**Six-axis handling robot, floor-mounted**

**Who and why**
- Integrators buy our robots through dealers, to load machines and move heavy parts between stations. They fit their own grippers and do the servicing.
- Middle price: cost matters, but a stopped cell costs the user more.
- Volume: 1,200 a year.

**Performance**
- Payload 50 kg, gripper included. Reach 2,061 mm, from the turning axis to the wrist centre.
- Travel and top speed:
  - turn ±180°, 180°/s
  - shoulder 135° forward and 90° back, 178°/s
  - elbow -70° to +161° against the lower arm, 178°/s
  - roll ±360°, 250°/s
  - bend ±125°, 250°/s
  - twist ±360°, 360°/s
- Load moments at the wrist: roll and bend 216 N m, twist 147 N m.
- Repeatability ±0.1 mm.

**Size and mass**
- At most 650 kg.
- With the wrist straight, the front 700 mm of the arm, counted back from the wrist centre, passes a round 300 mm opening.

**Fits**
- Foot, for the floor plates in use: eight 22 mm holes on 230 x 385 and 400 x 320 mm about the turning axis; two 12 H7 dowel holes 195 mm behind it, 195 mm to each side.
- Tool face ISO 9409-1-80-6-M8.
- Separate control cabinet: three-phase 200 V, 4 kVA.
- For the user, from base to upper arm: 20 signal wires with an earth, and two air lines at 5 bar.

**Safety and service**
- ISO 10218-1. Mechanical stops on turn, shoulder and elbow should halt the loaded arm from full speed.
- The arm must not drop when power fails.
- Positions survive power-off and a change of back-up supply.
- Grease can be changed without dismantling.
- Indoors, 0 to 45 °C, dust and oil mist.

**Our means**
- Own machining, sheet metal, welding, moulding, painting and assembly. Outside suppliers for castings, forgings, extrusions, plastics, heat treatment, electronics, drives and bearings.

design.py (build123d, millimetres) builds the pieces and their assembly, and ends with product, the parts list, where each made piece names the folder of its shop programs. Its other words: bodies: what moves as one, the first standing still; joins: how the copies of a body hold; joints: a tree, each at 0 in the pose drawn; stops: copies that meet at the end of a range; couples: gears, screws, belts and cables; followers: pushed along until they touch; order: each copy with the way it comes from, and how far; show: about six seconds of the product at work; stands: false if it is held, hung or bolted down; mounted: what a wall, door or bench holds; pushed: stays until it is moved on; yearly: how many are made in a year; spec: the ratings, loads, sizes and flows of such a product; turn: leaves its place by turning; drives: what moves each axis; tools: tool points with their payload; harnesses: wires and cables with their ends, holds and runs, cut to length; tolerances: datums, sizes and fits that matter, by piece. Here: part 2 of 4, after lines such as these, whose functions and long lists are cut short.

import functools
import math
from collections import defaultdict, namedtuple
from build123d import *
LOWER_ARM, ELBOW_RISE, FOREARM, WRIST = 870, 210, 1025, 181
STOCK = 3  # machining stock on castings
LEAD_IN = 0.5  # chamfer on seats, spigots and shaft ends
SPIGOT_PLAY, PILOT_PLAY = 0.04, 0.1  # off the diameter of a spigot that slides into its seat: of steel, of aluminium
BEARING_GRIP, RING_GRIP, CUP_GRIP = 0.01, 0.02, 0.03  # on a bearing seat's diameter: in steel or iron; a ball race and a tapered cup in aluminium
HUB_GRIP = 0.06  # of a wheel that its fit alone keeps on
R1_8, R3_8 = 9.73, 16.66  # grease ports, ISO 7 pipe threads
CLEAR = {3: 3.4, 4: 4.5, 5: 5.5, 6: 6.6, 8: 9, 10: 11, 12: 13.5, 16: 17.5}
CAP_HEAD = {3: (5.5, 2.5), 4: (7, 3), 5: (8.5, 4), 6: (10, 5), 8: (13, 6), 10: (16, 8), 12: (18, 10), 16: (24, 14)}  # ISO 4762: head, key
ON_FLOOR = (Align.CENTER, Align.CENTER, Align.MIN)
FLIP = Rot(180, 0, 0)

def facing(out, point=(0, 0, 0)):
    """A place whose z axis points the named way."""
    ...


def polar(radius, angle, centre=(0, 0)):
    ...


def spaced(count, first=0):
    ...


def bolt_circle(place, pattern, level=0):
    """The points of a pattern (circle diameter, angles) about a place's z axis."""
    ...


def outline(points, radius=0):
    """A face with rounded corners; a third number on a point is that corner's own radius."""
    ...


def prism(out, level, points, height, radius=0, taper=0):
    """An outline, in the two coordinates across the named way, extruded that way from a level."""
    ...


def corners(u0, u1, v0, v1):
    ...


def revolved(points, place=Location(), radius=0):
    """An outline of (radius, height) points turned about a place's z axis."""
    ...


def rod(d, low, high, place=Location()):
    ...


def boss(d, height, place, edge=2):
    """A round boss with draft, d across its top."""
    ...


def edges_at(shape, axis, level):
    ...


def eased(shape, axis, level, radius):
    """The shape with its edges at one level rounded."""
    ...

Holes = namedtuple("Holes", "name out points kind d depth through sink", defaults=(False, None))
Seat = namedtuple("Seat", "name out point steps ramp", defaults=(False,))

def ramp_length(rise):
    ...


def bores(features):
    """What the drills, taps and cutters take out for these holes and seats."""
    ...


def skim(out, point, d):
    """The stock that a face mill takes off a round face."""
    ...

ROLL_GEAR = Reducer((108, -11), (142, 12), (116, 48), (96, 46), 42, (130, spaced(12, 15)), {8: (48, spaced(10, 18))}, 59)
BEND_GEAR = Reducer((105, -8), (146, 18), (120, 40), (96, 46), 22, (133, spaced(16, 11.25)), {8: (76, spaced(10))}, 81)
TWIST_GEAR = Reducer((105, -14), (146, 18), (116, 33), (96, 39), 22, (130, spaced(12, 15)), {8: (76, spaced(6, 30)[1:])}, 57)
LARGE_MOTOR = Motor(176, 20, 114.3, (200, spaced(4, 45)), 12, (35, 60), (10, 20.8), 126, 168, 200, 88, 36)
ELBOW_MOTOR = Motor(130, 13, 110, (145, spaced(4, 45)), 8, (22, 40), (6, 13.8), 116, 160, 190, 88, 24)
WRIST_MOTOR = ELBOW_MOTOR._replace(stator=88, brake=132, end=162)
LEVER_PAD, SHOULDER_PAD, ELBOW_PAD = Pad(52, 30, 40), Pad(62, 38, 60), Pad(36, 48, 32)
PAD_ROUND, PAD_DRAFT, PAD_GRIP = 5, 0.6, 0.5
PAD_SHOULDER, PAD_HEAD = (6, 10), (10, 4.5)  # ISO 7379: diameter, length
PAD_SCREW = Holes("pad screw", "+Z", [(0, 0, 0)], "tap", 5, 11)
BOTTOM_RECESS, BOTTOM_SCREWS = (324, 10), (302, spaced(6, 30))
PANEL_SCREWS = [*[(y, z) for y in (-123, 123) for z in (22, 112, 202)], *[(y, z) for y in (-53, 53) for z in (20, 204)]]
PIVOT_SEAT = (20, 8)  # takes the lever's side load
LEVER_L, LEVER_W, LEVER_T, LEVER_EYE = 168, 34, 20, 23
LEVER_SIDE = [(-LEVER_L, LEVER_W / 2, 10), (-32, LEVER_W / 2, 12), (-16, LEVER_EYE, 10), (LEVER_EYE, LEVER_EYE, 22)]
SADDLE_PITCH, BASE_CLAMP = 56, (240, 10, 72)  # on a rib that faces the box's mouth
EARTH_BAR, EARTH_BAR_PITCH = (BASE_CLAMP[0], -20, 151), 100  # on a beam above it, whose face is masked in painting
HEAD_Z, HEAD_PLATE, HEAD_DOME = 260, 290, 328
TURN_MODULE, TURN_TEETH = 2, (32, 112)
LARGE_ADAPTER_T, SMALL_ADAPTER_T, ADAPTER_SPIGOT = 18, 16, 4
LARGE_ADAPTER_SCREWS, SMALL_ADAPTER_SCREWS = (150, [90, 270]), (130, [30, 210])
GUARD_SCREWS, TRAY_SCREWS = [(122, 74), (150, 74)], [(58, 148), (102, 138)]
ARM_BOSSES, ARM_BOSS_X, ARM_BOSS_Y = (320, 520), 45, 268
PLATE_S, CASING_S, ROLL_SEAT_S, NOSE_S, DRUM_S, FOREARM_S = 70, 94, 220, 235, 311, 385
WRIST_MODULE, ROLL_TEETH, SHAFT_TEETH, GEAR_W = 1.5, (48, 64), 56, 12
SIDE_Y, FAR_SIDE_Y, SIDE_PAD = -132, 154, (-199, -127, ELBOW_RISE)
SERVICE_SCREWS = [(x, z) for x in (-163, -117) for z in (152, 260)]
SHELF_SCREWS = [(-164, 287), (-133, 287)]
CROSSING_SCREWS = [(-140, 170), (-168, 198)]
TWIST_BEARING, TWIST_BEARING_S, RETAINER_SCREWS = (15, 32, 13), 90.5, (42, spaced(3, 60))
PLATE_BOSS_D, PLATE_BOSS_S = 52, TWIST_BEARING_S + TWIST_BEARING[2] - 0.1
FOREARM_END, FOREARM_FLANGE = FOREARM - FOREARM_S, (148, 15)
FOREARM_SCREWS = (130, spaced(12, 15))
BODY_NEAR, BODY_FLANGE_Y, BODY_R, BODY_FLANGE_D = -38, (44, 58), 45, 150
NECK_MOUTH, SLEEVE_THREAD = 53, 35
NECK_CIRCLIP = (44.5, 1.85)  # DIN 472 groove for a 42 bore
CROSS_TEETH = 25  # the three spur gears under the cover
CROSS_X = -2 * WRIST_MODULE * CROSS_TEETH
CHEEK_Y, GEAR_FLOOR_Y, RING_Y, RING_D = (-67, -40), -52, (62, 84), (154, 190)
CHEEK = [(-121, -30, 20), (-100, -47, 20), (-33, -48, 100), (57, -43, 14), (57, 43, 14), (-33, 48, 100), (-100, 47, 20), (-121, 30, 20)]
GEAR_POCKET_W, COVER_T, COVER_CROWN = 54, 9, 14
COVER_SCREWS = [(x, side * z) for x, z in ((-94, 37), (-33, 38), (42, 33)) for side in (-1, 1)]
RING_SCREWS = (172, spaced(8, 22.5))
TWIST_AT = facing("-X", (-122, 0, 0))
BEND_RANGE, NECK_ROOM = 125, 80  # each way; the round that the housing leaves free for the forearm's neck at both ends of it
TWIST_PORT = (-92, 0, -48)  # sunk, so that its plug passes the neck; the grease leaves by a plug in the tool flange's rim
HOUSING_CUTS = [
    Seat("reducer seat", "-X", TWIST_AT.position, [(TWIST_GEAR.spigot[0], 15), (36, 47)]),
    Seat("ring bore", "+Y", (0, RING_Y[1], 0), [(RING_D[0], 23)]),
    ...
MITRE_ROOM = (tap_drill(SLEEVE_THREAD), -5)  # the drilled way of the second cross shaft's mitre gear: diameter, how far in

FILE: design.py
@functools.cache
def housing_casting():
    front, outer = TWIST_AT.position.X - STOCK, RING_Y[1] + STOCK
    with BuildPart() as housing:
        add(revolved([(0, 52), (10, 52), (73, 98, 8), (73, -front), (0, -front)], facing("-X")))
        add(prism("+Y", CHEEK_Y[1] - 5, [(-118, -42), (-76, -42, 8), (-50, -6), (-50, 6), (-76, 42, 8), (-118, 42)], RING_Y[0] - CHEEK_Y[1] + 10))
        add(eased(prism("+Y", CHEEK_Y[0] - STOCK, CHEEK, CHEEK_Y[1] - CHEEK_Y[0] + STOCK), Axis.Y, CHEEK_Y[1], 3))
        add(revolved([(0, RING_Y[0]), (RING_D[1] / 2, RING_Y[0], 3), (RING_D[1] / 2, outer), (0, outer)], facing("+Y")))
        add(Solid.make_loft([(facing("+X", (x, 0, 0)) * outline(corners(y0, y1, -h, h), 6)).outer_wire()
                             for x, y0, y1, h in ((-121, 20, 62, 56), (-92, 42, 78, 62), (-62, 61, 82, 74), (-30, 63, 82, 88))]))  # the web from drum to ring
        add(boss(18, 28, facing("+Z", TWIST_PORT) * Pos(0, 0, -28)), mode=Mode.SUBTRACT)
        add([rod(NECK_ROOM, 0, 140, Rot(0, side * BEND_RANGE, 0) * facing("+X")) for side in (-1, 1)], mode=Mode.SUBTRACT)
        add(revolved([(0, CHEEK_Y[1]), (BODY_R + 3, CHEEK_Y[1]), (BODY_R + 3, 14, 25), (61, BODY_FLANGE_Y[0] - 3), (78, BODY_FLANGE_Y[0] - 3),
                      (78, RING_Y[0]), (74, RING_Y[0]), (74, 95), (0, 95)], facing("+Y")), mode=Mode.SUBTRACT)
        add(revolved([(0, 66), (14, 66, 4), (15, 110), (49, 110), (50, 130), (0, 130)], facing("-X")), mode=Mode.SUBTRACT)
        add(rod(44, -80, -30, facing("+Y")), mode=Mode.SUBTRACT)
    return housing.part


def gear_pocket(level, height, width):
    with BuildPart() as pocket:
        with BuildSketch(Plane(facing("-Y", (CROSS_X / 2, level, 0)))):
            SlotCenterToCenter(-CROSS_X, width)
        extrude(amount=height)
    return pocket.part


def make_wrist_housing():
    with BuildPart() as housing:
        add(housing_casting())
        add([skim("-X", TWIST_AT.position, 170), skim("+Y", (0, RING_Y[1], 0), 210), skim("-Y", (-33, CHEEK_Y[0], 0), 230),
             gear_pocket(GEAR_FLOOR_Y, 25, GEAR_POCKET_W), rod(MITRE_ROOM[0], -30, MITRE_ROOM[1], facing("+Y", (CROSS_X, 0, 0)))], mode=Mode.SUBTRACT)
        add(bores(HOUSING_CUTS), mode=Mode.SUBTRACT)
    return housing.part


COVER_RISE = [(-62, -22), (2, -22), (14, -27), (48, -27)]
COVER_PORT = (-18, CHEEK_Y[0] - COVER_CROWN, 0)
COVER_CUTS = [
    Holes("screw holes", "-Y", [(x, CHEEK_Y[0] - COVER_T, z) for x, z in COVER_SCREWS], "drill", CLEAR[6], COVER_T + 2, True, (12, 5)),
    Holes("grease port", "-Y", [COVER_PORT], "tap", R1_8, 10, True),
]


@functools.cache
def cover_casting():
    seat = CHEEK_Y[0]
    with BuildPart() as cover:
        add(eased(prism("-Y", seat + 2, CHEEK, COVER_T + 2, taper=3), Axis.Y, seat - COVER_T, 2.5))
        add(eased(prism("-Y", seat - COVER_T + 1, [*COVER_RISE, *[(x, -z) for x, z in COVER_RISE[::-1]]], COVER_CROWN - COVER_T + 1, 9, 30), Axis.Y, seat - COVER_CROWN, 2))
        add(prism("-Y", seat + 3, corners(CROSS_X - 25, 25, -25, 25), 7.5, 22, 5), mode=Mode.SUBTRACT)
    return cover.part


def make_wrist_cover():
    with BuildPart() as cover:
        add(cover_casting())
        add([skim("+Y", (-33, CHEEK_Y[0], 0), 230), *bores(COVER_CUTS)], mode=Mode.SUBTRACT)
    return cover.part


# ---------------------------------------------------------------- turned pieces
# outer, inner: (diameter, length) along z from 0; an inner diameter of 0 is solid. teeth: module, count, from z.
# splines: (spline, from z, length, way): hobbed, with a neck on that side for the hob to run out. slots: keyways (width, reach, from, to);
# a blind one ends in a run-out groove. thread: (diameter, pitch, from, to), with its relief behind it.
# tabs: milled grooves for a key or a lock washer's tab (width, length, middle z, shaft diameter, depth).
# grooves: for rings, outside or in the bore (diameter, from z, width). ramps: outer steps that end in a cone toward +z, and its rise.
# flats: (way, distance from the axis, from z, to z). tick: the length of a zero line engraved along the first step, toward -x.
Turned = namedtuple("Turned", "outer inner teeth splines slots thread holes flats tabs grooves ramps tick", defaults=((), None, (), (), None, (), (), (), (), {}, 0))
SMALL_BORE, TICK_DEPTH, CENTRE_HOLE = 20, 0.4, 2
KEY_RUN_OUT = (1, 4)  # the groove in which a slotting tool's chip breaks: how much deeper than the keyway, width
# Involute splines, centred on their flanks: module, teeth. Mitre gears are pressed on theirs; the two tubes slide. None takes a hard skin.
# Their teeth have a gear's full depth, not a standard spline's stubs
BEND_SPLINE, TWIST_SPLINE, BEND_MITRE_SPLINE, TWIST_MITRE_SPLINE = (0.5, 47), (0.5, 17), (0.3, 63), (0.5, 21)
SPLINE_SHIFT, SPLINE_PLAY, HOB_RUN_OUT = 0.4, 0.02, 6
SPLINE_CIRCLES = {"neck": -1.9, "root": -1.7, "bore": -1, "pitch": 0, "flank": 1.4, "tip": 2.8, "broach": 3.2}  # diameters, in modules over the pitch circle
# A drive tube: outside, spline, and the lengths of its stubs' teeth and of the pilots ahead of them. As the wrist goes on, the fits meet
# one by one: the bend pilot 28 from home, the twist pilot at 22, the bend teeth at 18, the twist teeth at 14.
Tube = namedtuple("Tube", "d spline teeth pilot mouth")
BEND_TUBE, TWIST_TUBE, TUBE_FLOAT = Tube(28, BEND_SPLINE, 18, 10, 26.5), Tube(15, TWIST_SPLINE, 14, 8, 12), 0.5
# The forearm is dry. One seal runs on the rear bend stub; one in each bend stub runs on the twist shaft.
TUBE_SEAL, REAR_TWIST_SEAL, FRONT_TWIST_SEAL = (26, 35, 7), (12, 18, 4), (12, 16, 3)
# A sealed bearing in a rubber tyre carries the twist tube's middle in the bend tube; they first whirl at over twice their top speed.
# The tube's rear half is ground; the bearing slides to the end of that, and is bonded there with retaining compound.
STEADY_BEARING, STEADY_SEAT = (15, 21, 4), 14.94
TYRE_W, TYRE_LIP, TYRE_SQUEEZE = 10, 0.4, 0.2  # the lips lie on the outer ring alone, clear of the bearing's seals
BEND_KEY = (5, 12, 3)  # width and height, length, depth in the stub; smaller than the standard's, as the stub is hollow
# Snap rings without lugs, SW on a shaft and SB in a bore: groove diameter, thickness, radial width.
SNAP_RINGS, RING_PLAY = {"SW10": (9.5, 1, 1.3), "SW15": (14.4, 1.2, 1.75), "SW20": (19.2, 1.2, 1.75), "SW50": (48.5, 1.5, 2.3), "SB19": (19.6, 1, 1.75)}, 0.05
SLEEVE_CORD, SLEEVE_GROOVE = 2.5, (2, 3.15)  # the O-ring between an input sleeve and its motor's shaft; depth and width of its groove
PINION_S, TWIST_PLANE, BEND_PLANE, ROLL_PLANE = PLATE_S + 3, 108, 130, 183
CAGE_S, REAR_STUB_S, ROLL_SHAFT_S, BEND_TUBE_S, TWIST_TUBE_S = 144, 121.5, 254, 275, 146.5
TWIST_WHEEL_S, BEND_KEY_S, CONE_GAP = TWIST_BEARING_S - 3, 136.5, 3
FRONT_STUB_X, BEND_TUBE_X, TWIST_TUBE_X, TWIST_BEARING_X, MITRE_SEAT = 26, 81, 113.5, 99, 11.2
BEND_TUBE_L, TWIST_TUBE_L = FOREARM - BEND_TUBE_X - BEND_TUBE_S, FOREARM - TWIST_TUBE_X - TWIST_TUBE_S
STEADY_Z = round(TWIST_TUBE_L / 2)
PIPE_L, BUSH_L = 198, 12
CENTRE_GEAR_Z, CENTRE_GEAR_SCREWS = 272, (106, spaced(6))
DRUM_SCREWS, ROLL_PILOT, ROLL_BORE = ROLL_GEAR.output_screws[8], (62, 3), 30  # the screws clamp drum and roll shaft to the reducer's output
TOOL_SCREWS, TOOL_DOWEL = (80, spaced(6)), (80, [30])  # ISO 9409-1-80-6-M8
# The twist drive's grease leaves under the tool flange's floor, and passes between a tool screw and the dowel to the rim.
OUTLET_TURN = Rot(0, 0, 15)
OUTLET_CUTS = [Holes("grease way", "+X", [(50, 0, 5.5)], "drill", 4, 25, True), Holes("grease outlet", "+X", [(50, 0, 7)], "tap", R1_8, 10)]
NOSE_FLAT, DRUM_FLAT, DRUM_PAD = (73, 5, 76), (71, 28, 54), (71, 48, 72)  # for the zero pointer, the gauge and the user's equipment
POINTER, POINTER_Z, POINTER_HOLES = (32, 38), 55, [(-10, -13), (10, -13)]


def tip_d(module, teeth):
    return module * (teeth + 2)


def axial(name, pattern, level, out, *how):
    return Holes(name, out, bolt_circle(Location(), pattern, level), *how)


def spline_d(spline, circle):
    return round(spline[0] * (spline[1] + SPLINE_CIRCLES[circle]), 2)


def tube_end(tube):
    """The last two steps of a stub that a drive tube slides onto: neck and teeth, then the pilot."""
    return [(spline_d(tube.spline, "tip"), HOB_RUN_OUT + tube.teeth), (spline_d(tube.spline, "neck"), tube.pilot)]


def ring_groove(ring, z):
    return SNAP_RINGS[ring][0], z, SNAP_RINGS[ring][1] + RING_PLAY


def tooth_allowance(module):
    """Off a tooth's thickness: half of a mesh's backlash."""
    return 0.03 * module


def input_sleeve(d, length, motor):
    """A keyway from each end; the land between them carries an O-ring, so that no grease passes under the lip seal."""
    shaft, end = motor.shaft[0], motor.shaft[1] - 3
    return Turned([(d, length)], [(shaft, length)], slots=[(*motor.key, 0, end - 12), (*motor.key, end + 2, length)],
                  grooves=[(shaft + 2 * SLEEVE_GROOVE[0], end - 7, SLEEVE_GROOVE[1])])


def wrist_pinion(plane, teeth, web, nose=0):
    """A pinion that a central screw draws onto its motor's shaft."""
    length, (d, shaft) = plane - PINION_S + GEAR_W + nose, WRIST_MOTOR.shaft
    seat = shaft - (PINION_S - PLATE_S)
    return Turned([s for s in [(36, plane - PINION_S), (tip_d(WRIST_MODULE, teeth), GEAR_W), (36, nose)] if s[1]],
                  [s for s in [(d, seat), (CLEAR[8], web), (15, length - seat - web)] if s[1]],
                  (WRIST_MODULE, teeth, plane - PINION_S), slots=[(*WRIST_MOTOR.key, 0, seat - 3)])


SLEEVE_LAND, SLEEVE_SLOTS = 18, (20.6, 6, 27)  # four slots for a castle socket that passes over the gear: radius of their floor, width, from z
MITRE_END = (TWIST_MITRE_SPLINE, 0, 6, 1)
END_SCREW = [Holes("end screw", "-Z", [(0, 0, 0)], "tap", 4, 11)]
TURNED = {
    "cable_pipe": Turned([(65.05, 18), (68, 3), (65, PIPE_L - 21)], [(57, PIPE_L)]),
    "centre_gear": Turned([(tip_d(TURN_MODULE, TURN_TEETH[1]), 20)], [(90, 20)], (TURN_MODULE, TURN_TEETH[1], 0),
                          holes=[axial("screw holes", CENTRE_GEAR_SCREWS, 20, "+Z", "drill", CLEAR[6], 20, True)]),
    "pipe_bush": Turned([(57.1, BUSH_L), (64, 4)], [(52, BUSH_L + 4)]),  # the harness slides on it at each mouth of the pipe
    "turn_pinion": Turned([(tip_d(TURN_MODULE, TURN_TEETH[0]), 24), (56, 92), (50 + BEARING_GRIP, 22), (50 - SPIGOT_PLAY, 69)], [(15, 88), (CLEAR[8], 62), (35, 57)],
                          (TURN_MODULE, TURN_TEETH[0], 0), slots=[(*LARGE_MOTOR.key, 153, 207)], grooves=[ring_groove("SW50", 132)], ramps={3: 1}),
    "shoulder_sleeve": input_sleeve(50, 89, LARGE_MOTOR),
    "elbow_sleeve": input_sleeve(42, 62, ELBOW_MOTOR),
    "roll_pinion": wrist_pinion(ROLL_PLANE, ROLL_TEETH[0], 48),
    "bend_pinion": wrist_pinion(BEND_PLANE, SHAFT_TEETH, 32),
    "twist_pinion": wrist_pinion(TWIST_PLANE, SHAFT_TEETH, 8, 8),
    "roll_wheel": Turned([(tip_d(WRIST_MODULE, ROLL_TEETH[1]), GEAR_W)], [(40 - HUB_GRIP, GEAR_W)], (WRIST_MODULE, ROLL_TEETH[1], 0), slots=[(6, 22.8, 0, GEAR_W)]),
    "bend_wheel": Turned([(tip_d(WRIST_MODULE, SHAFT_TEETH), GEAR_W), (33, 2)], [(25, 14)], (WRIST_MODULE, SHAFT_TEETH, 0), slots=[(BEND_KEY[0], 14.8, 0, 14)]),
    "twist_wheel": Turned([(TWIST_BEARING[0] + BEARING_GRIP, 16), (19, 4.5), (tip_d(WRIST_MODULE, SHAFT_TEETH), GEAR_W), (REAR_TWIST_SEAL[0], 20.5), *tube_end(TWIST_TUBE)],
                          teeth=(WRIST_MODULE, SHAFT_TEETH, TWIST_PLANE - TWIST_WHEEL_S), splines=[(TWIST_SPLINE, TWIST_TUBE_S - TWIST_WHEEL_S, TWIST_TUBE.teeth, -1)],
                          grooves=[ring_groove("SW15", 1.75)], ramps={3: 0.8, 5: 1}),
    "rear_bend_stub": Turned([(25, 10.5), (25 + BEARING_GRIP, 45), (30, 4), (TUBE_SEAL[0], 88), *tube_end(BEND_TUBE)], [(REAR_TWIST_SEAL[1], 5), (13.5, 18.5), (17, 158)],
                             splines=[(BEND_SPLINE, BEND_TUBE_S - REAR_STUB_S, BEND_TUBE.teeth, -1)], thread=(25, 1.5, 0, 7.5),
                             tabs=[(5, 16, 5, 25, 2.2), (*BEND_KEY[:2], BEND_KEY_S - REAR_STUB_S, 25, BEND_KEY[2])], ramps={3: 0.5, 5: 0.8}),
    "cone_spacer": Turned([(29.5, CONE_GAP)], [(25.5, CONE_GAP)]),  # ground to suit its two bearings, so that the nut clamps wheel and cones solid
    "gear_cage": Turned([(62, 32), (118, 27), (ROLL_GEAR.flange[0], 5)], [(47 - CUP_GRIP, 15), (42, CONE_GAP), (47 - CUP_GRIP, 19), (ROLL_GEAR.spigot[0], 27)],
                        holes=[axial("screw holes", ROLL_GEAR.case_screws, 64, "+Z", "drill", CLEAR[6], 5, True)]),
    "roll_shaft": Turned([(ROLL_PILOT[0] - SPIGOT_PLAY, 4), (65, 18), (65 + BEARING_GRIP, 76), (75 - SPIGOT_PLAY, 20)], [TUBE_SEAL[1:], (ROLL_BORE, 111)],
                         thread=(65, 2, 4, 18), tabs=[(8, 30, 11, 65, 2.7)],
                         holes=[axial("drum screws", DRUM_SCREWS, z, out, "drill", CLEAR[8], 60, True) for z, out in ((0, "-Z"), (118, "+Z"))]),
    "nose": Turned([(152, 75), (110, 52)], [(ROLL_GEAR.body[0], 23), (98, 18), (90 - CUP_GRIP, 17), (83, 42), (90 - CUP_GRIP, 27)],
                   holes=[axial("case screws", ROLL_GEAR.case_screws, 0, "-Z", "tap", 6, 15),
                          Holes("grease way", "+X", [(76, 0, 65)], "drill", 6, 35, True), Holes("grease port", "+X", [(76, 0, 65)], "tap", R1_8, 10),
                          Holes("pointer screws", "-X", [(-NOSE_FLAT[0], y, POINTER_Z + z) for y, z in POINTER_HOLES], "tap", 4, 8),
                          Holes("gauge screws", "-X", [(-NOSE_FLAT[0], *p) for p in corners(-6, 6, 13, 25)], "tap", 4, 8)], flats=[("-X", *NOSE_FLAT)]),
    "drum": Turned([(153, 22), (FOREARM_FLANGE[0], 52), (90 - PILOT_PLAY, 4)], [(113, 57), (75, 4), (ROLL_BORE, 17)],
                   flats=[("-X", *DRUM_FLAT), ("-Y", *DRUM_PAD)], tick=22,
                   holes=[axial("shaft screws", DRUM_SCREWS, 78, "+Z", "drill", CLEAR[8], 17, True), axial("forearm screws", FOREARM_SCREWS, 74, "+Z", "tap", 8, 17),
                          Holes("gauge screws", "-X", [(-DRUM_FLAT[0], y, 44) for y in (-6, 6)], "tap", 4, 8), Holes("pad screw", "-Y", [(0, -DRUM_PAD[0], sum(DRUM_PAD[1:]) / 2)], "tap", 8, 10)]),
    "front_bend_stub": Turned([(spline_d(BEND_MITRE_SPLINE, "tip"), 13), (20 + BEARING_GRIP, 15), (27, 8), (25 + BEARING_GRIP, 13), *tube_end(BEND_TUBE)],
                              [(16 - 2 * BEARING_GRIP, 73), (19 - BEARING_GRIP, 10)],
                              splines=[(BEND_MITRE_SPLINE, 0, 7, 1), (BEND_SPLINE, BEND_TUBE_X - FRONT_STUB_X, BEND_TUBE.teeth, -1)],
                              grooves=[ring_groove("SW20", 1.25), ring_groove("SB19", 78)], ramps={5: 0.8}),
    "twist_stub": Turned([(spline_d(TWIST_MITRE_SPLINE, "tip"), 12), (12 + BEARING_GRIP, 1.8), (14.5, 1.5), (12, 72.5), (10 + BEARING_GRIP, 8.5), *tube_end(TWIST_TUBE)],
                         splines=[MITRE_END, (TWIST_SPLINE, TWIST_TUBE_X - MITRE_SEAT, TWIST_TUBE.teeth, -1)], grooves=[ring_groove("SW10", 92.8)], ramps={3: 0.5, 5: 1}, holes=END_SCREW),
    "cross_shaft": Turned([(spline_d(TWIST_MITRE_SPLINE, "tip"), 12), (12 + BEARING_GRIP, 31.8), (15.5, 1), (tip_d(WRIST_MODULE, CROSS_TEETH), GEAR_W)],
                          teeth=(WRIST_MODULE, CROSS_TEETH, 44.8), splines=[MITRE_END], holes=END_SCREW),
    "cross_spacer": Turned([(15.5, SLEEVE_LAND)], [(12.1, SLEEVE_LAND)]),  # as long as the sleeve's land: the end screw's pull bypasses the balls
    "bearing_sleeve": Turned([(SLEEVE_THREAD, 10), (40 - BEARING_GRIP, 17), (43, 0.5), (46, 2.5)], [(24 - BEARING_GRIP, 6), (21, SLEEVE_LAND), (24 - BEARING_GRIP, 6)],
                             thread=(SLEEVE_THREAD, 1.5, 0, 7)),
    "idler": Turned([(28, 2), (tip_d(WRIST_MODULE, CROSS_TEETH), GEAR_W)], [(24 - BEARING_GRIP, 6), (21, 2), (24 - BEARING_GRIP, 6)], (WRIST_MODULE, CROSS_TEETH, 2)),
    "idler_pin": Turned([(12 + BEARING_GRIP, 26), (15.5, 2)]),
    "idler_collar": Turned([(15.5, 2)], [(12.1, 2)]),
    "bend_plate": Turned([(RING_D[0] - PILOT_PLAY, 3), (RING_D[1], 10), (142, 20)], [(147, 4), (124, 15), (BEND_GEAR.output[0], 4), (0, 10)],
                         holes=[axial("ring screws", RING_SCREWS, 13, "+Z", "drill", CLEAR[6], 10, True),
                                axial("output screws", BEND_GEAR.output_screws[8], 33, "+Z", "drill", CLEAR[8], 10, True),
                                Holes("grease port", "+Z", [(0, 0, 33)], "tap", R1_8, 10, True)]),
    "tool_flange": Turned([(100, 20)], [(50, 8), (0, 2), (50, 10)], tick=14,
                          holes=[axial("output screws", TWIST_GEAR.output_screws[8], 20, "+Z", "drill", CLEAR[8], 20, True, (14, 14.5)),
                                 axial("tool screws", TOOL_SCREWS, 20, "+Z", "tap", 8, 20, True), axial("dowel hole", TOOL_DOWEL, 20, "+Z", "ream", 8, 20, True)]),
    "lever_pivot": Turned([(PIVOT_SEAT[0] - 0.1, PIVOT_SEAT[1] + LEVER_T + 0.3), (44, 8)], [(CLEAR[10], PIVOT_SEAT[1] + 14), (18, LEVER_T - 5.7)]),
}


def tooth_flank(module, teeth, backlash):
    """(radius, angle) points up one flank of the gap that lies at angle 0: the root's edge, then the involute."""
    pitch, pressure = module * teeth / 2, math.radians(20)
    base, root = pitch * math.cos(pressure), pitch - 1.25 * module
    half = math.pi * module / 4 + backlash / 2
    start = math.hypot(base, max(pitch * math.sin(pressure) - 0.95 * module / math.sin(pressure), 0))
    points = [(root, math.degrees((half - 0.57 * module) / pitch))]
    for k in range(5):
        r = start + (pitch + module - start) * k / 4
        roll = math.acos(base / r)
        points.append((r, math.degrees(half / pitch + math.tan(roll) - roll - math.tan(pressure) + pressure)))
    return points


def tooth_gaps(module, teeth, low):
    flank, over = tooth_flank(module, teeth, tooth_allowance(module)), tip_d(module, teeth) / 2 + 1
    with BuildPart() as gap:
        with BuildSketch(Plane.XY.offset(low)):
            with BuildLine():
                up, down = (Spline(*[polar(r, side * a) for r, a in flank]) for side in (1, -1))
                Line(up @ 0, down @ 0)
                Polyline(up @ 1, polar(over, flank[-1][1]), polar(over, -flank[-1][1]), down @ 1)
            make_face()
        extrude(amount=30)
    return [Rot(0, 0, angle) * gap.part for angle in spaced(teeth)]


def spline_flanks(spline, play=0):
    """Points on each flank of a spline, in order round it: the broach's section. The shaft has a gap at angle 0."""
    (module, teeth), pressure = spline, math.radians(20)
    pitch, half = module * teeth / 2, module * (math.pi / 4 - SPLINE_SHIFT * math.tan(pressure)) - play / 2
    flank = []
    for r in (spline_d(spline, circle) / 2 for circle in ("root", "bore", "pitch", "flank", "broach")):
        roll = math.acos(min(pitch * math.cos(pressure) / r, 1))
        flank.append((r, math.degrees(half / pitch + math.tan(roll) - roll - math.tan(pressure) + pressure)))
    return [[polar(r, turn + side * a) for r, a in flank[::side]] for turn in spaced(teeth) for side in (-1, 1)]


def splined(flanks, low, length):
    with BuildPart() as feature:
        with BuildSketch(Plane.XY.offset(low)):
            with BuildLine():
                for flank, following in zip(flanks, flanks[1:] + flanks[:1]):
                    Spline(*flank)
                    Line(flank[-1], following[0])
            make_face()
        extrude(amount=length)
    return feature.part


def spline_gaps(spline, low, length):
    over = spline_d(spline, "broach")
    return rod(over + 1, low, low + length) - splined(spline_flanks(spline), low, length)


def stepped(steps, way, ramps={}, ramp_end=1):
    """(radius, z) points along a row of diameters, with a lead-in on each outside corner. way: 1 outside, -1 in a bore."""
    points, z = [], 0
    for k, (d, length) in enumerate(steps):
        leads = []
        for other in (steps[k - 1][0] if k else None, steps[k + 1][0] if k + 1 < len(steps) else None):
            led = d and length > (1 if len(steps) > 1 else 5) and (other is None or way * (d - other) >= 4 * LEAD_IN and (way > 0 or d > SMALL_BORE))
            leads.append((LEAD_IN, LEAD_IN) if led else (0, 0))
        if k in ramps:
            leads[ramp_end] = ramps[k], ramp_length(ramps[k])
        points += [(d / 2 - way * leads[0][0], z)] * bool(leads[0][0]) + [(d / 2, z + leads[0][1]), (d / 2, z + length - leads[1][1])]
        points += [(d / 2 - way * leads[1][0], z + length)] * bool(leads[1][0])
        z += length
    return points


def thread_relief(thread):
    """Diameter and width of the groove behind a thread."""
    return thread[0] - 1.5 * thread[1], 2 * thread[1]


def diameter_at(steps, z):
    return next((d for k, (d, _) in enumerate(steps) if z < sum(length for _, length in steps[:k + 1])), 0)


def run_outs(spec):
    """The grooves at the blind ends of keyways: (diameter, from z, width)."""
    length, (deeper, width) = sum(step[1] for step in spec.outer), KEY_RUN_OUT
    return [(2 * (reach + deeper), (low or high) - width / 2, width) for _, reach, low, high in spec.slots if high - low < length]


def recesses(spec):
    """All that a grooving tool cuts: (diameter of the face, of the floor, from z, width)."""
    cuts = [*spec.grooves, *[(spline_d(spline, "neck"), low + length if way > 0 else low - HOB_RUN_OUT, HOB_RUN_OUT) for spline, low, length, way in spec.splines]]
    if spec.thread:
        cuts.append((thread_relief(spec.thread)[0], spec.thread[3], thread_relief(spec.thread)[1]))
    return [*[(min((diameter_at(steps, low + width / 2) for steps in (spec.outer, spec.inner)), key=lambda face: abs(face - d)), d, low, width) for d, low, width in cuts],
            *[(diameter_at(spec.inner, low + width / 2), d, low, width) for d, low, width in run_outs(spec)]]


def turned_part(name):
    spec = TURNED[name]
    length = sum(step[1] for step in spec.outer)
    with BuildPart() as piece:
        add(revolved(stepped(spec.outer, 1, spec.ramps) + stepped(spec.inner or [(0, length)], -1)[::-1]))
        for face, floor, low, width in recesses(spec):
            add(revolved(corners(floor / 2, face / 2 + math.copysign(0.02, face - floor), low, low + width)), mode=Mode.SUBTRACT)
        if spec.teeth:
            add(tooth_gaps(*spec.teeth), mode=Mode.SUBTRACT)
        for spline, low, long, _ in spec.splines:
            add(spline_gaps(spline, low, long), mode=Mode.SUBTRACT)
        for width, long, middle, d, depth in spec.tabs:
            with BuildSketch(Plane.YZ.offset(d / 2 - depth)):
                with Locations((0, middle)):
                    SlotOverall(long, width, rotation=90)
            extrude(amount=depth + 0.1, mode=Mode.SUBTRACT)
        for width, reach, low, high in spec.slots:
            add(prism("+Z", low, corners(0, reach, -width / 2, width / 2), high - low), mode=Mode.SUBTRACT)
        for out, distance, low, high in spec.flats:
            add(prism(out, -distance, corners(-40, 40, low, high), 10), mode=Mode.SUBTRACT)
        if spec.tick:
            floor = TICK_DEPTH - spec.outer[0][0] / 2
            add(prism("+Z", 0, [(floor, 0), (floor - 1, 1), (floor - 1, -1)], spec.tick), mode=Mode.SUBTRACT)
        if spec.holes:
            add(bores(spec.holes), mode=Mode.SUBTRACT)
    return piece.part


def make_cable_pipe():
    return turned_part("cable_pipe")


def make_pipe_bush():
    return turned_part("pipe_bush")


def make_centre_gear():
    return turned_part("centre_gear")


def make_turn_pinion():
    return turned_part("turn_pinion")


def make_shoulder_sleeve():
    return turned_part("shoulder_sleeve")


def make_elbow_sleeve():
    return turned_part("elbow_sleeve")


def make_roll_pinion():
    return turned_part("roll_pinion")


def make_bend_pinion():
    return turned_part("bend_pinion")


def make_twist_pinion():
    return turned_part("twist_pinion")


def make_roll_wheel():
    return turned_part("roll_wheel")


def make_bend_wheel():
    return turned_part("bend_wheel")


def make_twist_wheel():
    return turned_part("twist_wheel")


def make_rear_bend_stub():
    return turned_part("rear_bend_stub")


def make_cone_spacer():
    return turned_part("cone_spacer")


def make_roll_shaft():
    return turned_part("roll_shaft")


def make_nose():
    return turned_part("nose")


def make_drum():
    return turned_part("drum")


def make_front_bend_stub():
    return turned_part("front_bend_stub")


def make_twist_stub():
    end = sum(length for _, length in TURNED["twist_stub"].outer)
    with BuildPart() as stub:
        add(turned_part("twist_stub"))
        add(revolved([(0, end - CENTRE_HOLE), (CENTRE_HOLE / math.sqrt(3), end), (0, end)]), mode=Mode.SUBTRACT)
    return stub.part


def make_cross_shaft():
    return turned_part("cross_shaft")


def make_bearing_sleeve():
    floor, width, low = SLEEVE_SLOTS
    with BuildPart() as sleeve:
        add(turned_part("bearing_sleeve"))
        with BuildSketch(Plane.XY.offset(low)):
            with PolarLocations(floor + width, 4):
                SlotOverall(2 * width, width)
        extrude(amount=width, mode=Mode.SUBTRACT)
    return sleeve.part


def make_cross_spacer():
    return turned_part("cross_spacer")


def make_idler():
    return turned_part("idler")


def make_idler_pin():
    return turned_part("idler_pin")


def make_idler_collar():
    return turned_part("idler_collar")


def make_bend_plate():
    return turned_part("bend_plate")


def make_tool_flange():
    with BuildPart() as flange:
        add(turned_part("tool_flange"))
        add([OUTLET_TURN * hole for hole in bores(OUTLET_CUTS)], mode=Mode.SUBTRACT)
    return flange.part


def make_lever_pivot():
    return turned_part("lever_pivot")


CAGE_NOTCH = (80, 54)  # for the roll pinion: diameter, depth


def make_gear_cage():
    with BuildPart() as cage:
        add(turned_part("gear_cage"))
        add(rod(CAGE_NOTCH[0], 0, CAGE_NOTCH[1], Pos(WRIST_MODULE * SHAFT_TEETH, 0)), mode=Mode.SUBTRACT)
    return cage.part


def drive_tube(tube, length):
    """It floats on the splines of its two stubs, and lets the forearm grow with heat."""
    deep = tube.teeth + TUBE_FLOAT
    with BuildPart() as shaft:
        with BuildSketch():
            Circle(tube.d / 2)
            Circle(spline_d(tube.spline, "bore") / 2, mode=Mode.SUBTRACT)
        extrude(amount=length)
        for end in (Location(), Pos(0, 0, length) * FLIP):
            add(revolved([(0, 0), (tube.mouth / 2, 0), (0, tube.mouth / 2)], end), mode=Mode.SUBTRACT)
            add(end * splined(spline_flanks(tube.spline, SPLINE_PLAY), 0, deep), mode=Mode.SUBTRACT)
    return shaft.part


def make_bend_tube():
    return drive_tube(BEND_TUBE, BEND_TUBE_L)


def make_twist_tube():
    with BuildPart() as tube:
        add(drive_tube(TWIST_TUBE, TWIST_TUBE_L))
        add(revolved(corners(STEADY_SEAT / 2, TWIST_TUBE.d, 0, STEADY_Z)), mode=Mode.SUBTRACT)
    return tube.part


def make_steady_bush():
    """Its two lips snap over the bearing's outer ring; it is drawn before the bend tube squeezes it."""
    seat, crown, half = STEADY_BEARING[1] / 2, spline_d(BEND_SPLINE, "bore") / 2 + TYRE_SQUEEZE, STEADY_BEARING[2] / 2
    side = [(seat, half), (seat - TYRE_LIP, half), (seat - TYRE_LIP + 0.1, TYRE_W / 2), (crown - 0.7, TYRE_W / 2), (crown, half)]
    with BuildPart() as tyre:
        add(revolved([*side, *[(r, -z) for r, z in side[::-1]]]))
    return tyre.part


# ---------------------------------------------------------------- motor adapters: z runs from the motor's flange
Adapter = namedtuple("Adapter", "motor thickness seal screws")
LARGE_ADAPTER = Adapter(LARGE_MOTOR, LARGE_ADAPTER_T, (50, 72, 12), LARGE_ADAPTER_SCREWS)
SMALL_ADAPTER = Adapter(ELBOW_MOTOR, SMALL_ADAPTER_T, (42, 60, 12), SMALL_ADAPTER_SCREWS)
ADAPTER_CORNER = 18


def adapter_cuts(spec):
    motor, top = spec.motor, spec.thickness + ADAPTER_SPIGOT
    return [Seat("motor pilot", "-Z", (0, 0, 0), [(motor.pilot, 4)]), Seat("seal seat", "+Z", (0, 0, top), [(spec.seal[1], 13), (spec.seal[0] + 6, top)]),
            axial("motor screws", motor.screws, 0, "-Z", "drill", CLEAR[motor.screw], spec.thickness, True),
            axial("holding screws", spec.screws, 0, "-Z", "drill", CLEAR[6], spec.thickness, True, (11, 7))]


def adapter_plate(spec):
    with BuildPart() as plate:
        with BuildSketch():
            RectangleRounded(spec.motor.width, spec.motor.width, ADAPTER_CORNER)
        extrude(amount=spec.thickness)
        Cylinder((spec.motor.pilot - PILOT_PLAY) / 2, spec.thickness + ADAPTER_SPIGOT, align=ON_FLOOR)
        chamfer(plate.edges().group_by(Axis.Z)[-1], LEAD_IN)
        add(bores(adapter_cuts(spec)), mode=Mode.SUBTRACT)
    return plate.part


def make_large_adapter():
    return adapter_plate(LARGE_ADAPTER)


def make_small_adapter():
    return adapter_plate(SMALL_ADAPTER)

def pad_block(spec):
    web = PAD_SHOULDER[1] + PAD_GRIP
    with BuildPart() as pad:
        add(prism("+Z", 0, corners(-spec.length / 2, spec.length / 2, -spec.width / 2, spec.width / 2), spec.t, PAD_ROUND + 1, PAD_DRAFT))
        fillet(edges_at(pad.part, Axis.Z, spec.t), PAD_ROUND)
        add(revolved([(0, 0), (PAD_SHOULDER[0] / 2, 0), (PAD_SHOULDER[0] / 2 + 0.2, web), (PAD_HEAD[0] / 2 + 0.2, web), (PAD_HEAD[0] / 2 + 0.8, spec.t), (0, spec.t)]), mode=Mode.SUBTRACT)
    return pad.part


def make_lever_pad():
    return pad_block(LEVER_PAD)


def make_shoulder_pad():
    return pad_block(SHOULDER_PAD)


def make_elbow_pad():
    return pad_block(ELBOW_PAD)


# ---------------------------------------------------------------- sheet pieces, given in the flat (u, v)
# holes: (u, v, diameter); tapped: (u, v, thread); bends: (u where it begins, angle, inside radius), all along v.
Sheet = namedtuple("Sheet", "t edge holes tapped windows bends", defaults=((), (), (), ()))
SHEET_T, STRAP_T, PANEL_T = 3, 1.5, 5
PRESS_NUT = {5: (6.4, 8.7, 2), 6: (8.7, 11, 4)}  # self-clinching: hole, body, height
TRUNK, BUNDLE = 32, 26  # across the squeezed harness, before and after the branches of axes 1 and 2 leave it
LINER_D, LINER_L, LINER_SQUEEZE, LINER_SLIT = 38, 28, 0.2, 1.5  # rubber in the two saddles that hold the trunk against the turn's twist


def k_factor(t, radius):
    return 0.38 if radius <= t else 0.43 if radius <= 3 * t else 0.5


def allowance(t, angle, radius):
    return math.radians(abs(angle)) * (radius + k_factor(t, radius) * t)


def upstand(height):
    """Where a height on a bracket's flange lies in the flat; the flange's outer face stands at u = 0."""
    return height - 4 * SHEET_T + allowance(SHEET_T, 90, SHEET_T)


def saddle_holes(u, v, along_u):
    return [(u + side * along_u, v + side * (not along_u), PRESS_NUT[6][0]) for side in (-SADDLE_PITCH / 2, SADDLE_PITCH / 2)]


def strap(span, height, width, pitch, screw, crown):
    """A strap over something span wide and height high, with two feet. crown: the inside radius at its top."""
    t = STRAP_T
    start, foot = -span / 2 - 2 * t, (pitch - span) / 2 - 2 * t + 1.3 * screw
    top = [(-180, crown, height - crown - 2 * t)] if 2 * crown == span else [(-90, crown, span - 2 * crown), (-90, crown, height - crown - 2 * t)]
    bends, u = [], start
    for angle, radius, straight in [(90, t, height - crown - 2 * t), *top, (90, t, foot)]:
        bends.append((u, angle, radius))
        u += allowance(t, angle, radius) + straight
    return Sheet(t, [(*p, 2) for p in corners(start - foot, u, -width / 2, width / 2)],
                 [(start - foot + 1.3 * screw, 0, CLEAR[screw]), (u - 1.3 * screw, 0, CLEAR[screw])], bends=bends)


def rounded(points, radius):
    return [p if len(p) > 2 else (*p, radius) for p in points]


FLANGE_UP = [(-2 * SHEET_T, 90, SHEET_T)]
CABINET_SOCKETS, SOCKET_HOLES, SOCKET_CUT = {"power": (-84, 148), "signal": (-22, 148)}, (32, 103), (35, 82)  # size 16B
BASE_SERVICES = {"user": (-92, 58), "air 1": (-52, 46), "air 2": (-52, 76)}
EARTH_SCREW = (40, 54)
ARM_SERVICES, SERVICE_X, SERVICE_OUT = {"user": 241, "air 1": 192, "air 2": 158}, -83, 36
SERVICE_D = {"user": 25, "air 1": 16, "air 2": 16}
HATCH_AT, HATCH_SCREWS = (60, 138), corners(-46, 46, -48, 48)
BOARD, BOARD_V, BOARD_HOLES = (70, 36, 1.6), 21, corners(-31, 31, -14, 14)
BATTERY, BATTERY_V, BATTERY_PITCH = (50, 29, 15), -22, 68
SHELF_Z, SHELF_CLAMP = 350, (-38, -72)
GUARD_SHEET_SCREWS, GUARD_BEND_Z = [(-161, 134), (-132, 134)], 28
GUARD_JOGGLE = [(-123, 45, SHEET_T), (-108, -45, SHEET_T)]
HEAD_GUARD_Y, HEAD_CLAMP, TRAY_CLAMP = 43, (190, 462), (88, 292)
ARM_CLAMP_OFF = 90  # from a clamp plate's screws to its saddle
CROSSING_CLAMP = (138, 48)  # out from the casing, and along the bracket
MARK = (22, 14, 1.5)
SHEETS = {
    "connector_plate": Sheet(PANEL_T, rounded(corners(-133, 133, 11, 213), 6),
                             [*[(*p, CLEAR[6]) for p in PANEL_SCREWS], *[(*p, SERVICE_D[n] + 0.4) for n, p in BASE_SERVICES.items()]],
                             [*[(y + a * SOCKET_HOLES[0] / 2, z + b * SOCKET_HOLES[1] / 2, 4) for y, z in CABINET_SOCKETS.values() for a, b in corners(-1, 1, -1, 1)],
                              *[(HATCH_AT[0] + u, HATCH_AT[1] + v, 4) for u, v in HATCH_SCREWS], (*EARTH_SCREW, 5)],
                             [*[rounded(corners(y - SOCKET_CUT[0] / 2, y + SOCKET_CUT[0] / 2, z - SOCKET_CUT[1] / 2, z + SOCKET_CUT[1] / 2), 2) for y, z in CABINET_SOCKETS.values()],
                              rounded(corners(HATCH_AT[0] - 41, HATCH_AT[0] + 41, HATCH_AT[1] - 42, HATCH_AT[1] + 42), 4)]),
    "battery_hatch": Sheet(PANEL_T, rounded(corners(-53, 53, -55, 55), 5), [(*p, CLEAR[4]) for p in HATCH_SCREWS],
                           [*[(u, v + BOARD_V, 3) for u, v in BOARD_HOLES], *[(side * BATTERY_PITCH / 2, BATTERY_V, 4) for side in (-1, 1)]]),
    "bottom_cover": Sheet(SHEET_T, BOTTOM_RECESS[0] - 3, [(*polar(BOTTOM_SCREWS[0] / 2, a), CLEAR[6]) for a in BOTTOM_SCREWS[1]]),
    "head_guard": Sheet(SHEET_T, rounded([(-44, 106), (-26, 106, 3), (-26, 70), (upstand(150), 70), (upstand(176), 96), (upstand(176), 214), (upstand(14), 214), (upstand(14), 164, 3), (-44, 164)], 8),
                        [(HEAD_GUARD_Y - y, x, CLEAR[8]) for x, y in GUARD_SCREWS] + saddle_holes(upstand(HEAD_CLAMP[1] - HEAD_DOME), HEAD_CLAMP[0], True), bends=FLANGE_UP),
    "head_tray": Sheet(4, rounded(corners(46, 130, 122, 334), 8), [(*p, CLEAR[8]) for p in TRAY_SCREWS] + saddle_holes(*TRAY_CLAMP, False)),
    "arm_clamp_plate": Sheet(4, rounded(corners(-84, 84, -22, 170), 12), [(x, 0, CLEAR[8]) for x in (-ARM_BOSS_X, ARM_BOSS_X)] + saddle_holes(0, ARM_CLAMP_OFF, True)),
    "crossing_bracket": Sheet(SHEET_T, rounded([(-42, -34), (upstand(60), -34), (upstand(100), 22), (upstand(180), 22), (upstand(180), 74), (upstand(60), 74), (upstand(16), 34, 3), (-42, 34)], 8),
                              [(-24, side * math.dist(*CROSSING_SCREWS) / 2, CLEAR[8]) for side in (-1, 1)]
                              + saddle_holes(upstand(CROSSING_CLAMP[0]), CROSSING_CLAMP[1], True), bends=FLANGE_UP),
    "service_plate": Sheet(SHEET_T, rounded(corners(-174 - SERVICE_X, upstand(58), 126, 271), 3),
                           [*[(x - SERVICE_X, z, CLEAR[8]) for x, z in SERVICE_SCREWS], *[(x - SERVICE_X, z, CLEAR[5]) for x, z in GUARD_SHEET_SCREWS],
                            *[(upstand(SERVICE_OUT), z, SERVICE_D[n] + 0.4) for n, z in ARM_SERVICES.items()]], bends=FLANGE_UP),
    "harness_shelf": Sheet(SHEET_T, rounded([(274 - SHELF_Z, -176), (upstand(108), -176), (upstand(108), -16), (upstand(12), -16), (upstand(12), -120, 2), (274 - SHELF_Z, -120)], 3),
                           [(z - SHELF_Z, x, CLEAR[8]) for x, z in SHELF_SCREWS] + saddle_holes(upstand(SHELF_CLAMP[1] - SIDE_Y + SHEET_T), SHELF_CLAMP[0], True), bends=FLANGE_UP),
    "elbow_guard": Sheet(SHEET_T, rounded([(-141, -171), (-GUARD_BEND_Z + 8, -171, 0), (60, -134), (60, -82), (-78, -82), (-78, -113), (-141, -113)], 3),
                         [(-z, x, PRESS_NUT[5][0]) for x, z in GUARD_SHEET_SCREWS], bends=[*GUARD_JOGGLE, (-GUARD_BEND_Z, -24, SHEET_T)]),
    "large_saddle": strap(LINER_D, LINER_D, 20, SADDLE_PITCH, 6, LINER_D / 2),
    "saddle": strap(BUNDLE, BUNDLE, 20, SADDLE_PITCH, 6, BUNDLE / 2),
    "battery_clip": strap(BATTERY[0], BATTERY[2], 14, BATTERY_PITCH, 4, STRAP_T),
    "drum_washer": Sheet(SHEET_T, 66, [(0, 0, 33), *[(*polar(DRUM_SCREWS[0] / 2, a), CLEAR[8]) for a in DRUM_SCREWS[1]]]),
    "bearing_retainer": Sheet(SHEET_T, PLATE_BOSS_D, [(0, 0, 28)], [(*polar(RETAINER_SCREWS[0] / 2, a), 4) for a in RETAINER_SCREWS[1]]),
    "roll_pointer": Sheet(MARK[2], rounded(corners(-POINTER[0] / 2, POINTER[0] / 2, -POINTER[1] / 2, POINTER[1] / 2), 2), [(*p, CLEAR[4]) for p in POINTER_HOLES]),
    "zero_mark": Sheet(MARK[2], rounded(corners(-MARK[0] / 2, MARK[0] / 2, -MARK[1] / 2, MARK[1] / 2), 1)),
}


def blank(spec, tapped=True):
    """The flat piece."""
    edge = outline(spec.edge) if isinstance(spec.edge, list) else Face(Wire.make_circle(spec.edge / 2))
    holes = [Wire.make_circle(d / 2, Plane((u, v, 0))) for u, v, d in [*spec.holes, *(spec.tapped if tapped else ())]]
    return Face(edge.outer_wire(), [*holes, *[outline(w).outer_wire() for w in spec.windows]])


def folded(name):
    spec = SHEETS[name]
    flat, place, done = Solid.extrude(blank(spec), (0, 0, spec.t)), Location(), -1000
    with BuildPart() as piece:
        for u, angle, radius in spec.bends:
            leg = flat & Solid.make_box(u - done, 2000, 100, Plane((done, -1000, -50)))
            hinge = Vector(u, 0, spec.t + radius if angle > 0 else -radius)
            add([place * leg, place * Solid.revolve(leg.faces().sort_by(Axis.X)[-1], abs(angle), Axis(hinge, (0, -angle, 0)))])
            done = u + allowance(spec.t, angle, radius)
            place = place * Pos(hinge) * Rot(0, -angle, 0) * Pos(-done, 0, -hinge.Z)
        add(place * (flat & Solid.make_box(2000, 2000, 100, Plane((done, -1000, -50)))))
    return piece.part


def make_connector_plate():
    return folded("connector_plate")


def make_battery_hatch():
    return folded("battery_hatch")


def make_bottom_cover():
    return folded("bottom_cover")


def make_head_guard():
    return folded("head_guard")


def make_head_tray():
    return folded("head_tray")


def make_arm_clamp_plate():
    return folded("arm_clamp_plate")


def make_crossing_bracket():
    return folded("crossing_bracket")


def make_service_plate():
    return folded("service_plate")


def make_harness_shelf():
    return folded("harness_shelf")


def make_elbow_guard():
    return folded("elbow_guard")


def make_large_saddle():
    return folded("large_saddle")


def make_saddle_liner():
    """It opens at its slit to go round the trunk, and its mouths are flared. It is drawn before the saddle squeezes it."""
    side = [(TRUNK / 2 + 0.2, LINER_L / 2 - 4), (TRUNK / 2 + 1.2, LINER_L / 2), (LINER_D / 2 - 0.1, LINER_L / 2)]
    with BuildPart() as liner:
        add(revolved([(TRUNK / 2, 0), *side, (LINER_D / 2 + LINER_SQUEEZE, 0), *[(r, -z) for r, z in side[::-1]]]))
        with BuildSketch():
            with Locations((LINER_D / 2, 0)):
                Rectangle(LINER_D / 2, LINER_SLIT)
        extrude(amount=LINER_L / 2, both=True, taper=-1, mode=Mode.SUBTRACT)
    return liner.part


def make_saddle():
    return folded("saddle")


def make_battery_clip():
    return folded("battery_clip")


def make_drum_washer():
    return folded("drum_washer")


def make_bearing_retainer():
    return folded("bearing_retainer")


def make_stop_lever():
    with BuildPart() as lever:
        add(prism("+Z", 0, [*LEVER_SIDE, *[(x, -y, r) for x, y, r in LEVER_SIDE[::-1]]], LEVER_T))
        Hole(PIVOT_SEAT[0] / 2)
    return lever.part


MARK_TICK, POINTER_TICK = (0.2, 9, 0.3), 13


def ticked(name, v):
    with BuildPart() as mark:
        add(folded(name))
        with Locations((0, v, MARK[2] - MARK_TICK[2])):
            Box(*MARK_TICK, align=ON_FLOOR, mode=Mode.SUBTRACT)
    return mark.part


def make_zero_mark():
    return ticked("zero_mark", 0)


def make_roll_pointer():
    return ticked("roll_pointer", POINTER_TICK)


def make_battery_board():
    with BuildPart() as board:
        Box(*BOARD, align=ON_FLOOR)
        with Locations(*BOARD_HOLES):
            Hole(1.6)
    return board.part


# ---------------------------------------------------------------- bought units, modelled to their outside sizes
RUN = 0.05  # between the fixed and the turning part of a unit
TAB_WASHER_T, TOOTHED_T = 1.25, 0.7
EARTH_BAR_SECTION, EARTH_WAYS, EARTH_WAY = (12, 10), 10, 8
CLIP_D, CLIP_W, CLIP_T, CLIP_REACH = 6, 10, 1.2, 10


def make_cap_screw(d, length):
    head, key = CAP_HEAD[d]
    with BuildPart() as screw:
        add(revolved([(0, -length), (0.44 * d, -length), (d / 2, 0.06 * d - length), (d / 2, 0), (head / 2, 0), (head / 2, 0.9 * d), (0.44 * head, d), (0, d)]))
        with BuildSketch(Plane.XY.offset(d)):
            RegularPolygon(key / 2, 6, major_radius=False)
        extrude(amount=-0.55 * d, mode=Mode.SUBTRACT)
    return screw.part


def make_shoulder_screw():
    (shank, length), (head, height), r = PAD_SHOULDER, PAD_HEAD, PAD_SCREW.d / 2
    with BuildPart() as screw:
        add(revolved([(0, -9.5), (r - 0.4, -9.5), (r, -9.1), (r, 0), (shank / 2, 0), (shank / 2, length), (head / 2, length), (head / 2, length + height, 0.4), (0, length + height)]))
        with BuildSketch(Plane.XY.offset(length + height)):
            RegularPolygon(1.5, 6, major_radius=False)
        extrude(amount=-2.4, mode=Mode.SUBTRACT)
    return screw.part


def make_ring(bore, outside, width):
    with BuildPart() as ring:
        add(revolved(corners(bore / 2, outside / 2, 0, width)))
    return ring.part


def make_dowel(d, length):
    with BuildPart() as dowel:
        Cylinder(d / 2, length, align=ON_FLOOR)
        chamfer(dowel.edges().filter_by(GeomType.CIRCLE), d / 10)
    return dowel.part


def make_snap_ring(name):
    groove, thick, wide = SNAP_RINGS[name]
    bore = groove - 2 * wide * name.startswith("SB")
    with BuildPart() as ring:
        revolve(Plane.XZ * outline(corners(bore / 2, bore / 2 + wide, 0, thick)), Axis.Z, 340)
    return ring.part


def make_bearing_ring(bore, outside, width, outer, taper=False):
    """One ring of a rolling bearing; the rolling elements count with the inner one. A taper bearing's cup has its back on z = 0."""
    r, h, gap = bore / 2, (outside - bore) / 2, RUN * outer
    high, side = 0.8 if taper and outer else 1, 0.72 if outer else 0.32
    race = [(0.55, 0), (0.55 + 0.25 * high, high)] if taper else [(side, 0), (side, 0.3), (0.8, 0.35), (0.8, 0.65), (side, 0.7), (side, 1)]
    seat = r + h * outer
    with BuildPart() as ring:
        add(revolved([(seat, 0, 0.3), *[(r + a * h + gap, (b + (0 if b in (0, high) else math.copysign(gap / width, b - 0.5))) * width) for a, b in race], (seat, high * width, 0.3)]))
    return ring.part


def make_needle_cup():
    with BuildPart() as cup:
        add(revolved([(6.6, 0), (8, 0), (8, 10), (6.6, 10), (6.6, 9.4), (7.5, 9.4), (7.5, 0.6), (6.6, 0.6)]))
    return cup.part


def make_needles():
    with BuildPart() as needles:
        add(revolved(corners(6, 7.5 - RUN, 0.7, 9.3)))
    return needles.part


def make_lip_seal(bore, outside, width):
    """The open side, with the lip, faces the grease at +z."""
    r, h = bore / 2, (outside - bore) / 2
    with BuildPart() as seal:
        add(revolved([(r + a * h, b * width) for a, b in [(0.2, 0), (0.94, 0), (1, 0.1), (1, 0.9), (0.94, 1), (0.74, 1), (0.74, 0.28), (0.36, 0.28), (0.36, 0.9), (0.2, 0.95), (0, 0.75), (0, 0.68), (0.2, 0.3)]]))
    return seal.part


def make_end_cap():
    with BuildPart() as cap:
        add(revolved([(0, 7), (28, 7, 0.6), (28, 0, 0.6), (25.5, 0), (25.5, 5), (0, 5)]))
    return cap.part


def make_o_ring(bore, cord):
    with BuildPart() as ring:
        Torus((bore + cord) / 2, cord / 2)
    return ring.part


def make_circlip():
    with BuildPart() as clip:
        with BuildSketch():
            Circle(NECK_CIRCLIP[0] / 2)
            with Locations((0, -0.7)):
                Circle(NECK_CIRCLIP[0] / 2 - 3.4, mode=Mode.SUBTRACT)
            with Locations((0, -20)):
                Rectangle(7, 10, mode=Mode.SUBTRACT)
        extrude(amount=1.75)
    return clip.part


def make_key(width, length):
    with BuildPart() as key:
        with BuildSketch():
            SlotOverall(length, width)
        extrude(amount=width)
        chamfer(key.faces().sort_by(Axis.Z)[0].edges() + key.faces().sort_by(Axis.Z)[-1].edges(), 0.3)
    return key.part


def make_shaft_nut(thread, outside, width):
    with BuildPart() as nut:
        add(revolved([(thread / 2, 0), (outside / 2, 0), (outside / 2, width - 2), ((thread + outside) / 4, width), (thread / 2, width)]))
        with PolarLocations(outside / 2, 4):
            Box(4, 5, 3 * width, mode=Mode.SUBTRACT)
    return nut.part


def make_tab_washer(bore, flat, outside, nut, tab):
    """Its inner tab (width, height) lies in the shaft's groove, and one outer tab is bent into a slot of the nut."""
    t, rise = TAB_WASHER_T, (outside - flat) / 2 * math.tan(math.radians(15))
    with BuildPart() as washer:
        add(revolved([(bore / 2, 0), (flat / 2, 0), (outside / 2, rise), (outside / 2, rise + t), (flat / 2, t), (bore / 2, t)]))
        with BuildSketch():
            Circle(flat / 2 + 0.5)
            with PolarLocations(flat / 2, 12, 360 / 13, 12 * 360 / 13):
                Rectangle(outside - flat + 2, 4)
        extrude(amount=rise + 2 * t, mode=Mode.INTERSECT)
        add([prism("+Z", 0, corners(bore / 2 - tab[1], bore / 2 + 1, -tab[0] / 2, tab[0] / 2), t),
             prism("+Y", -2, [(flat / 2 - 1, 0), (nut / 2 - 0.5, 0), (nut / 2 - 0.5, 5), (nut / 2 - 0.5 - t, 5), (nut / 2 - 0.5 - t, t), (flat / 2 - 1, t)], 4)])
    return washer.part


def make_press_nut(d):
    hole, body, height = PRESS_NUT[d]
    with BuildPart() as nut:
        add(revolved([(d / 2, -0.9), (hole / 2, -0.9), (hole / 2, 0), (body / 2, 0), (body / 2, height), (d / 2, height)]))
    return nut.part


def make_hexagon(bore, flats, height, stud=0):
    """A lock nut, or a spacer with a stud under it."""
    with BuildPart() as nut:
        with BuildSketch():
            RegularPolygon(flats / 2, 6, major_radius=False)
        extrude(amount=height)
        add(rod(bore, 1 if stud else 0, height), mode=Mode.SUBTRACT)
        if stud:
            add(rod(bore, -stud, 0))
    return nut.part


def make_grease_plug(d, length, key):
    with BuildPart() as plug:
        add(rod(d, -length, 0))
        with BuildSketch():
            RegularPolygon(key / 2, 6, major_radius=False)
        extrude(amount=-length / 2, mode=Mode.SUBTRACT)
    return plug.part


def make_grease_nipple():
    with BuildPart() as nipple:
        with BuildSketch():
            RegularPolygon(5.5, 6, major_radius=False)
        extrude(amount=4)
        add([rod(R1_8, -7, 0), revolved([(0, 4), (4, 4), (2.4, 8), (3.25, 10, 1), (2, 12), (0, 12)])])
    return nipple.part


def make_toothed_washer(d):
    with BuildPart() as washer:
        with BuildSketch():
            Circle(d / 2 + 2.5)
            Circle(0.53 * d, mode=Mode.SUBTRACT)
            with PolarLocations(d / 2 + 2.5, 8):
                Rectangle(2.4, 1.4, mode=Mode.SUBTRACT)
        extrude(amount=TOOTHED_T)
    return washer.part


def make_earth_bar():
    """It lies along x. Its wires go in from -y, each under a screw of its own."""
    with BuildPart() as bar:
        Box(EARTH_BAR_PITCH + 14, *EARTH_BAR_SECTION, align=ON_FLOOR)
        with GridLocations(EARTH_BAR_PITCH, 0, 2, 1):
            Hole(CLEAR[6] / 2)
        for place in GridLocations(EARTH_WAY, 0, EARTH_WAYS, 1).locations:
            add(rod(6, -4, 7, place * facing("-Y", (0, 0, EARTH_BAR_SECTION[1] / 2))), mode=Mode.SUBTRACT)
            add(place * Pos(0, 0, EARTH_BAR_SECTION[1]) * make_cap_screw(4, 1))
    return bar.part


def make_cable_clip():
    """The cable lies along y; both legs reach to the screw along x."""
    r = CLIP_D / 2 + CLIP_T
    with BuildPart() as clip:
        with BuildSketch(Plane.XZ):
            Rectangle(CLIP_REACH + CLIP_W / 2, 2 * CLIP_T, align=Align.MIN)
            with Locations((0, r)):
                Circle(r)
                Circle(CLIP_D / 2, mode=Mode.SUBTRACT)
        extrude(amount=CLIP_W / 2, both=True)
        fillet(clip.edges().filter_by(Axis.Z).group_by(Axis.X)[-1], 0.4 * CLIP_W)
        with Locations((CLIP_REACH, 0)):
            Hole(CLEAR[5] / 2)
    return clip.part


def make_breather():
    with BuildPart() as breather:
        with BuildSketch():
            RegularPolygon(7, 6, major_radius=False)
        extrude(amount=6)
        add([rod(R1_8, -8, 0), revolved([(0, 6), (6, 6), (6, 16, 2), (0, 16)])])
    return breather.part


def make_air_union():
    """A bulkhead union: its thread goes through the plate toward -z; the robot's hose is pushed in at +z, the user's at the other end."""
    with BuildPart() as union:
        with BuildSketch():
            RegularPolygon(11, 6, major_radius=False)
        extrude(amount=12)
        add([rod(16, -14, 0), rod(15, 12, 24)])
        add([rod(6, -14, 24), rod(8, 10, 24), rod(8, -14, 0)], mode=Mode.SUBTRACT)
    return union.part


def make_user_socket():
    with BuildPart() as socket:
        add(revolved([(0, -8), (10.5, -8), (10.5, -22), (12.5, -22), (12.5, 0), (16, 0), (16, 4), (14, 4), (14, 24), (18, 24, 1), (18, 36, 1), (15, 36),
                      (15, 40), (17, 40, 1), (17, 58, 3), (9, 64), (0, 64)]))
    return socket.part


def make_socket_cap():
    with BuildPart() as cap:
        add(revolved([(0, -22), (12.5, -22), (12.5, -9), (14.5, -9), (14.5, -25, 1.5), (0, -25)]))
    return cap.part


SOCKET_H, SOCKET_FLANGE, INSERT_DEPTH, HOOD_H, GLAND_H = 28, 5.5, 10, 62, 48


def make_cabinet_socket():
    with BuildPart() as socket:
        add([prism("+Z", 0, corners(-21.5, 21.5, -56.5, 56.5), SOCKET_FLANGE, 4), prism("+Z", 0, corners(-21.5, 21.5, -46.5, 46.5), SOCKET_H, 5)])
        with GridLocations(*SOCKET_HOLES, 2, 2):
            Hole(CLEAR[4] / 2)
        add(prism("+Z", 0, corners(-17, 17, -40.5, 40.5), SOCKET_H, 2), mode=Mode.SUBTRACT)
        add([rod(8, 21, 25, facing(out, (0, 0, 15))) for out in ("+X", "-X")])
    return socket.part


def make_socket_insert(name):
    """A frame with four modules."""
    grids = {"power": [(1, 3, 6)] * 3 + [(2, 6, 2.4)], "signal": [(2, 6, 2.4)] * 4}[name]
    with BuildPart() as insert:
        add(prism("+Z", -INSERT_DEPTH, corners(-17, 17, -40.5, 40.5), INSERT_DEPTH + SOCKET_H - 4, 2))
        for k, (rows, poles, size) in enumerate(grids):
            with Locations((0, 14.7 * (k - 1.5), SOCKET_H - 4)):
                with GridLocations(28 / poles, 5, poles, rows):
                    Box(size, size, 12, mode=Mode.SUBTRACT)
    return insert.part


def make_cabinet_hood():
    with BuildPart() as hood:
        add(eased(prism("+Z", 0, corners(-21.5, 21.5, -46.5, 46.5), HOOD_H, 7, 2), Axis.Z, HOOD_H, 4))
        with BuildSketch(Plane.XY.offset(HOOD_H)):
            RegularPolygon(18, 6, major_radius=False, rotation=30)
        extrude(amount=10)
        add(rod(32, HOOD_H, HOOD_H + 20))
        with BuildSketch(Plane.XY.offset(HOOD_H + 18)):
            RegularPolygon(20, 6, major_radius=False, rotation=30)
        extrude(amount=GLAND_H - 18)
        for out in ("+X", "-X"):  # the locking lever, hooked on the socket's pins
            add(prism(out, 19 if out == "+X" else -19, [(-9, 4), (9, 4), (50, 44), (40, 54)], 5, 2))
            add(prism(out, 22 if out == "+X" else -22, corners(-8, 8, -21, 10), 2.5, 4))
        add(rod(8.2, -30, 30, facing("+X", (0, 0, 15 - SOCKET_H))), mode=Mode.SUBTRACT)
    return hood.part
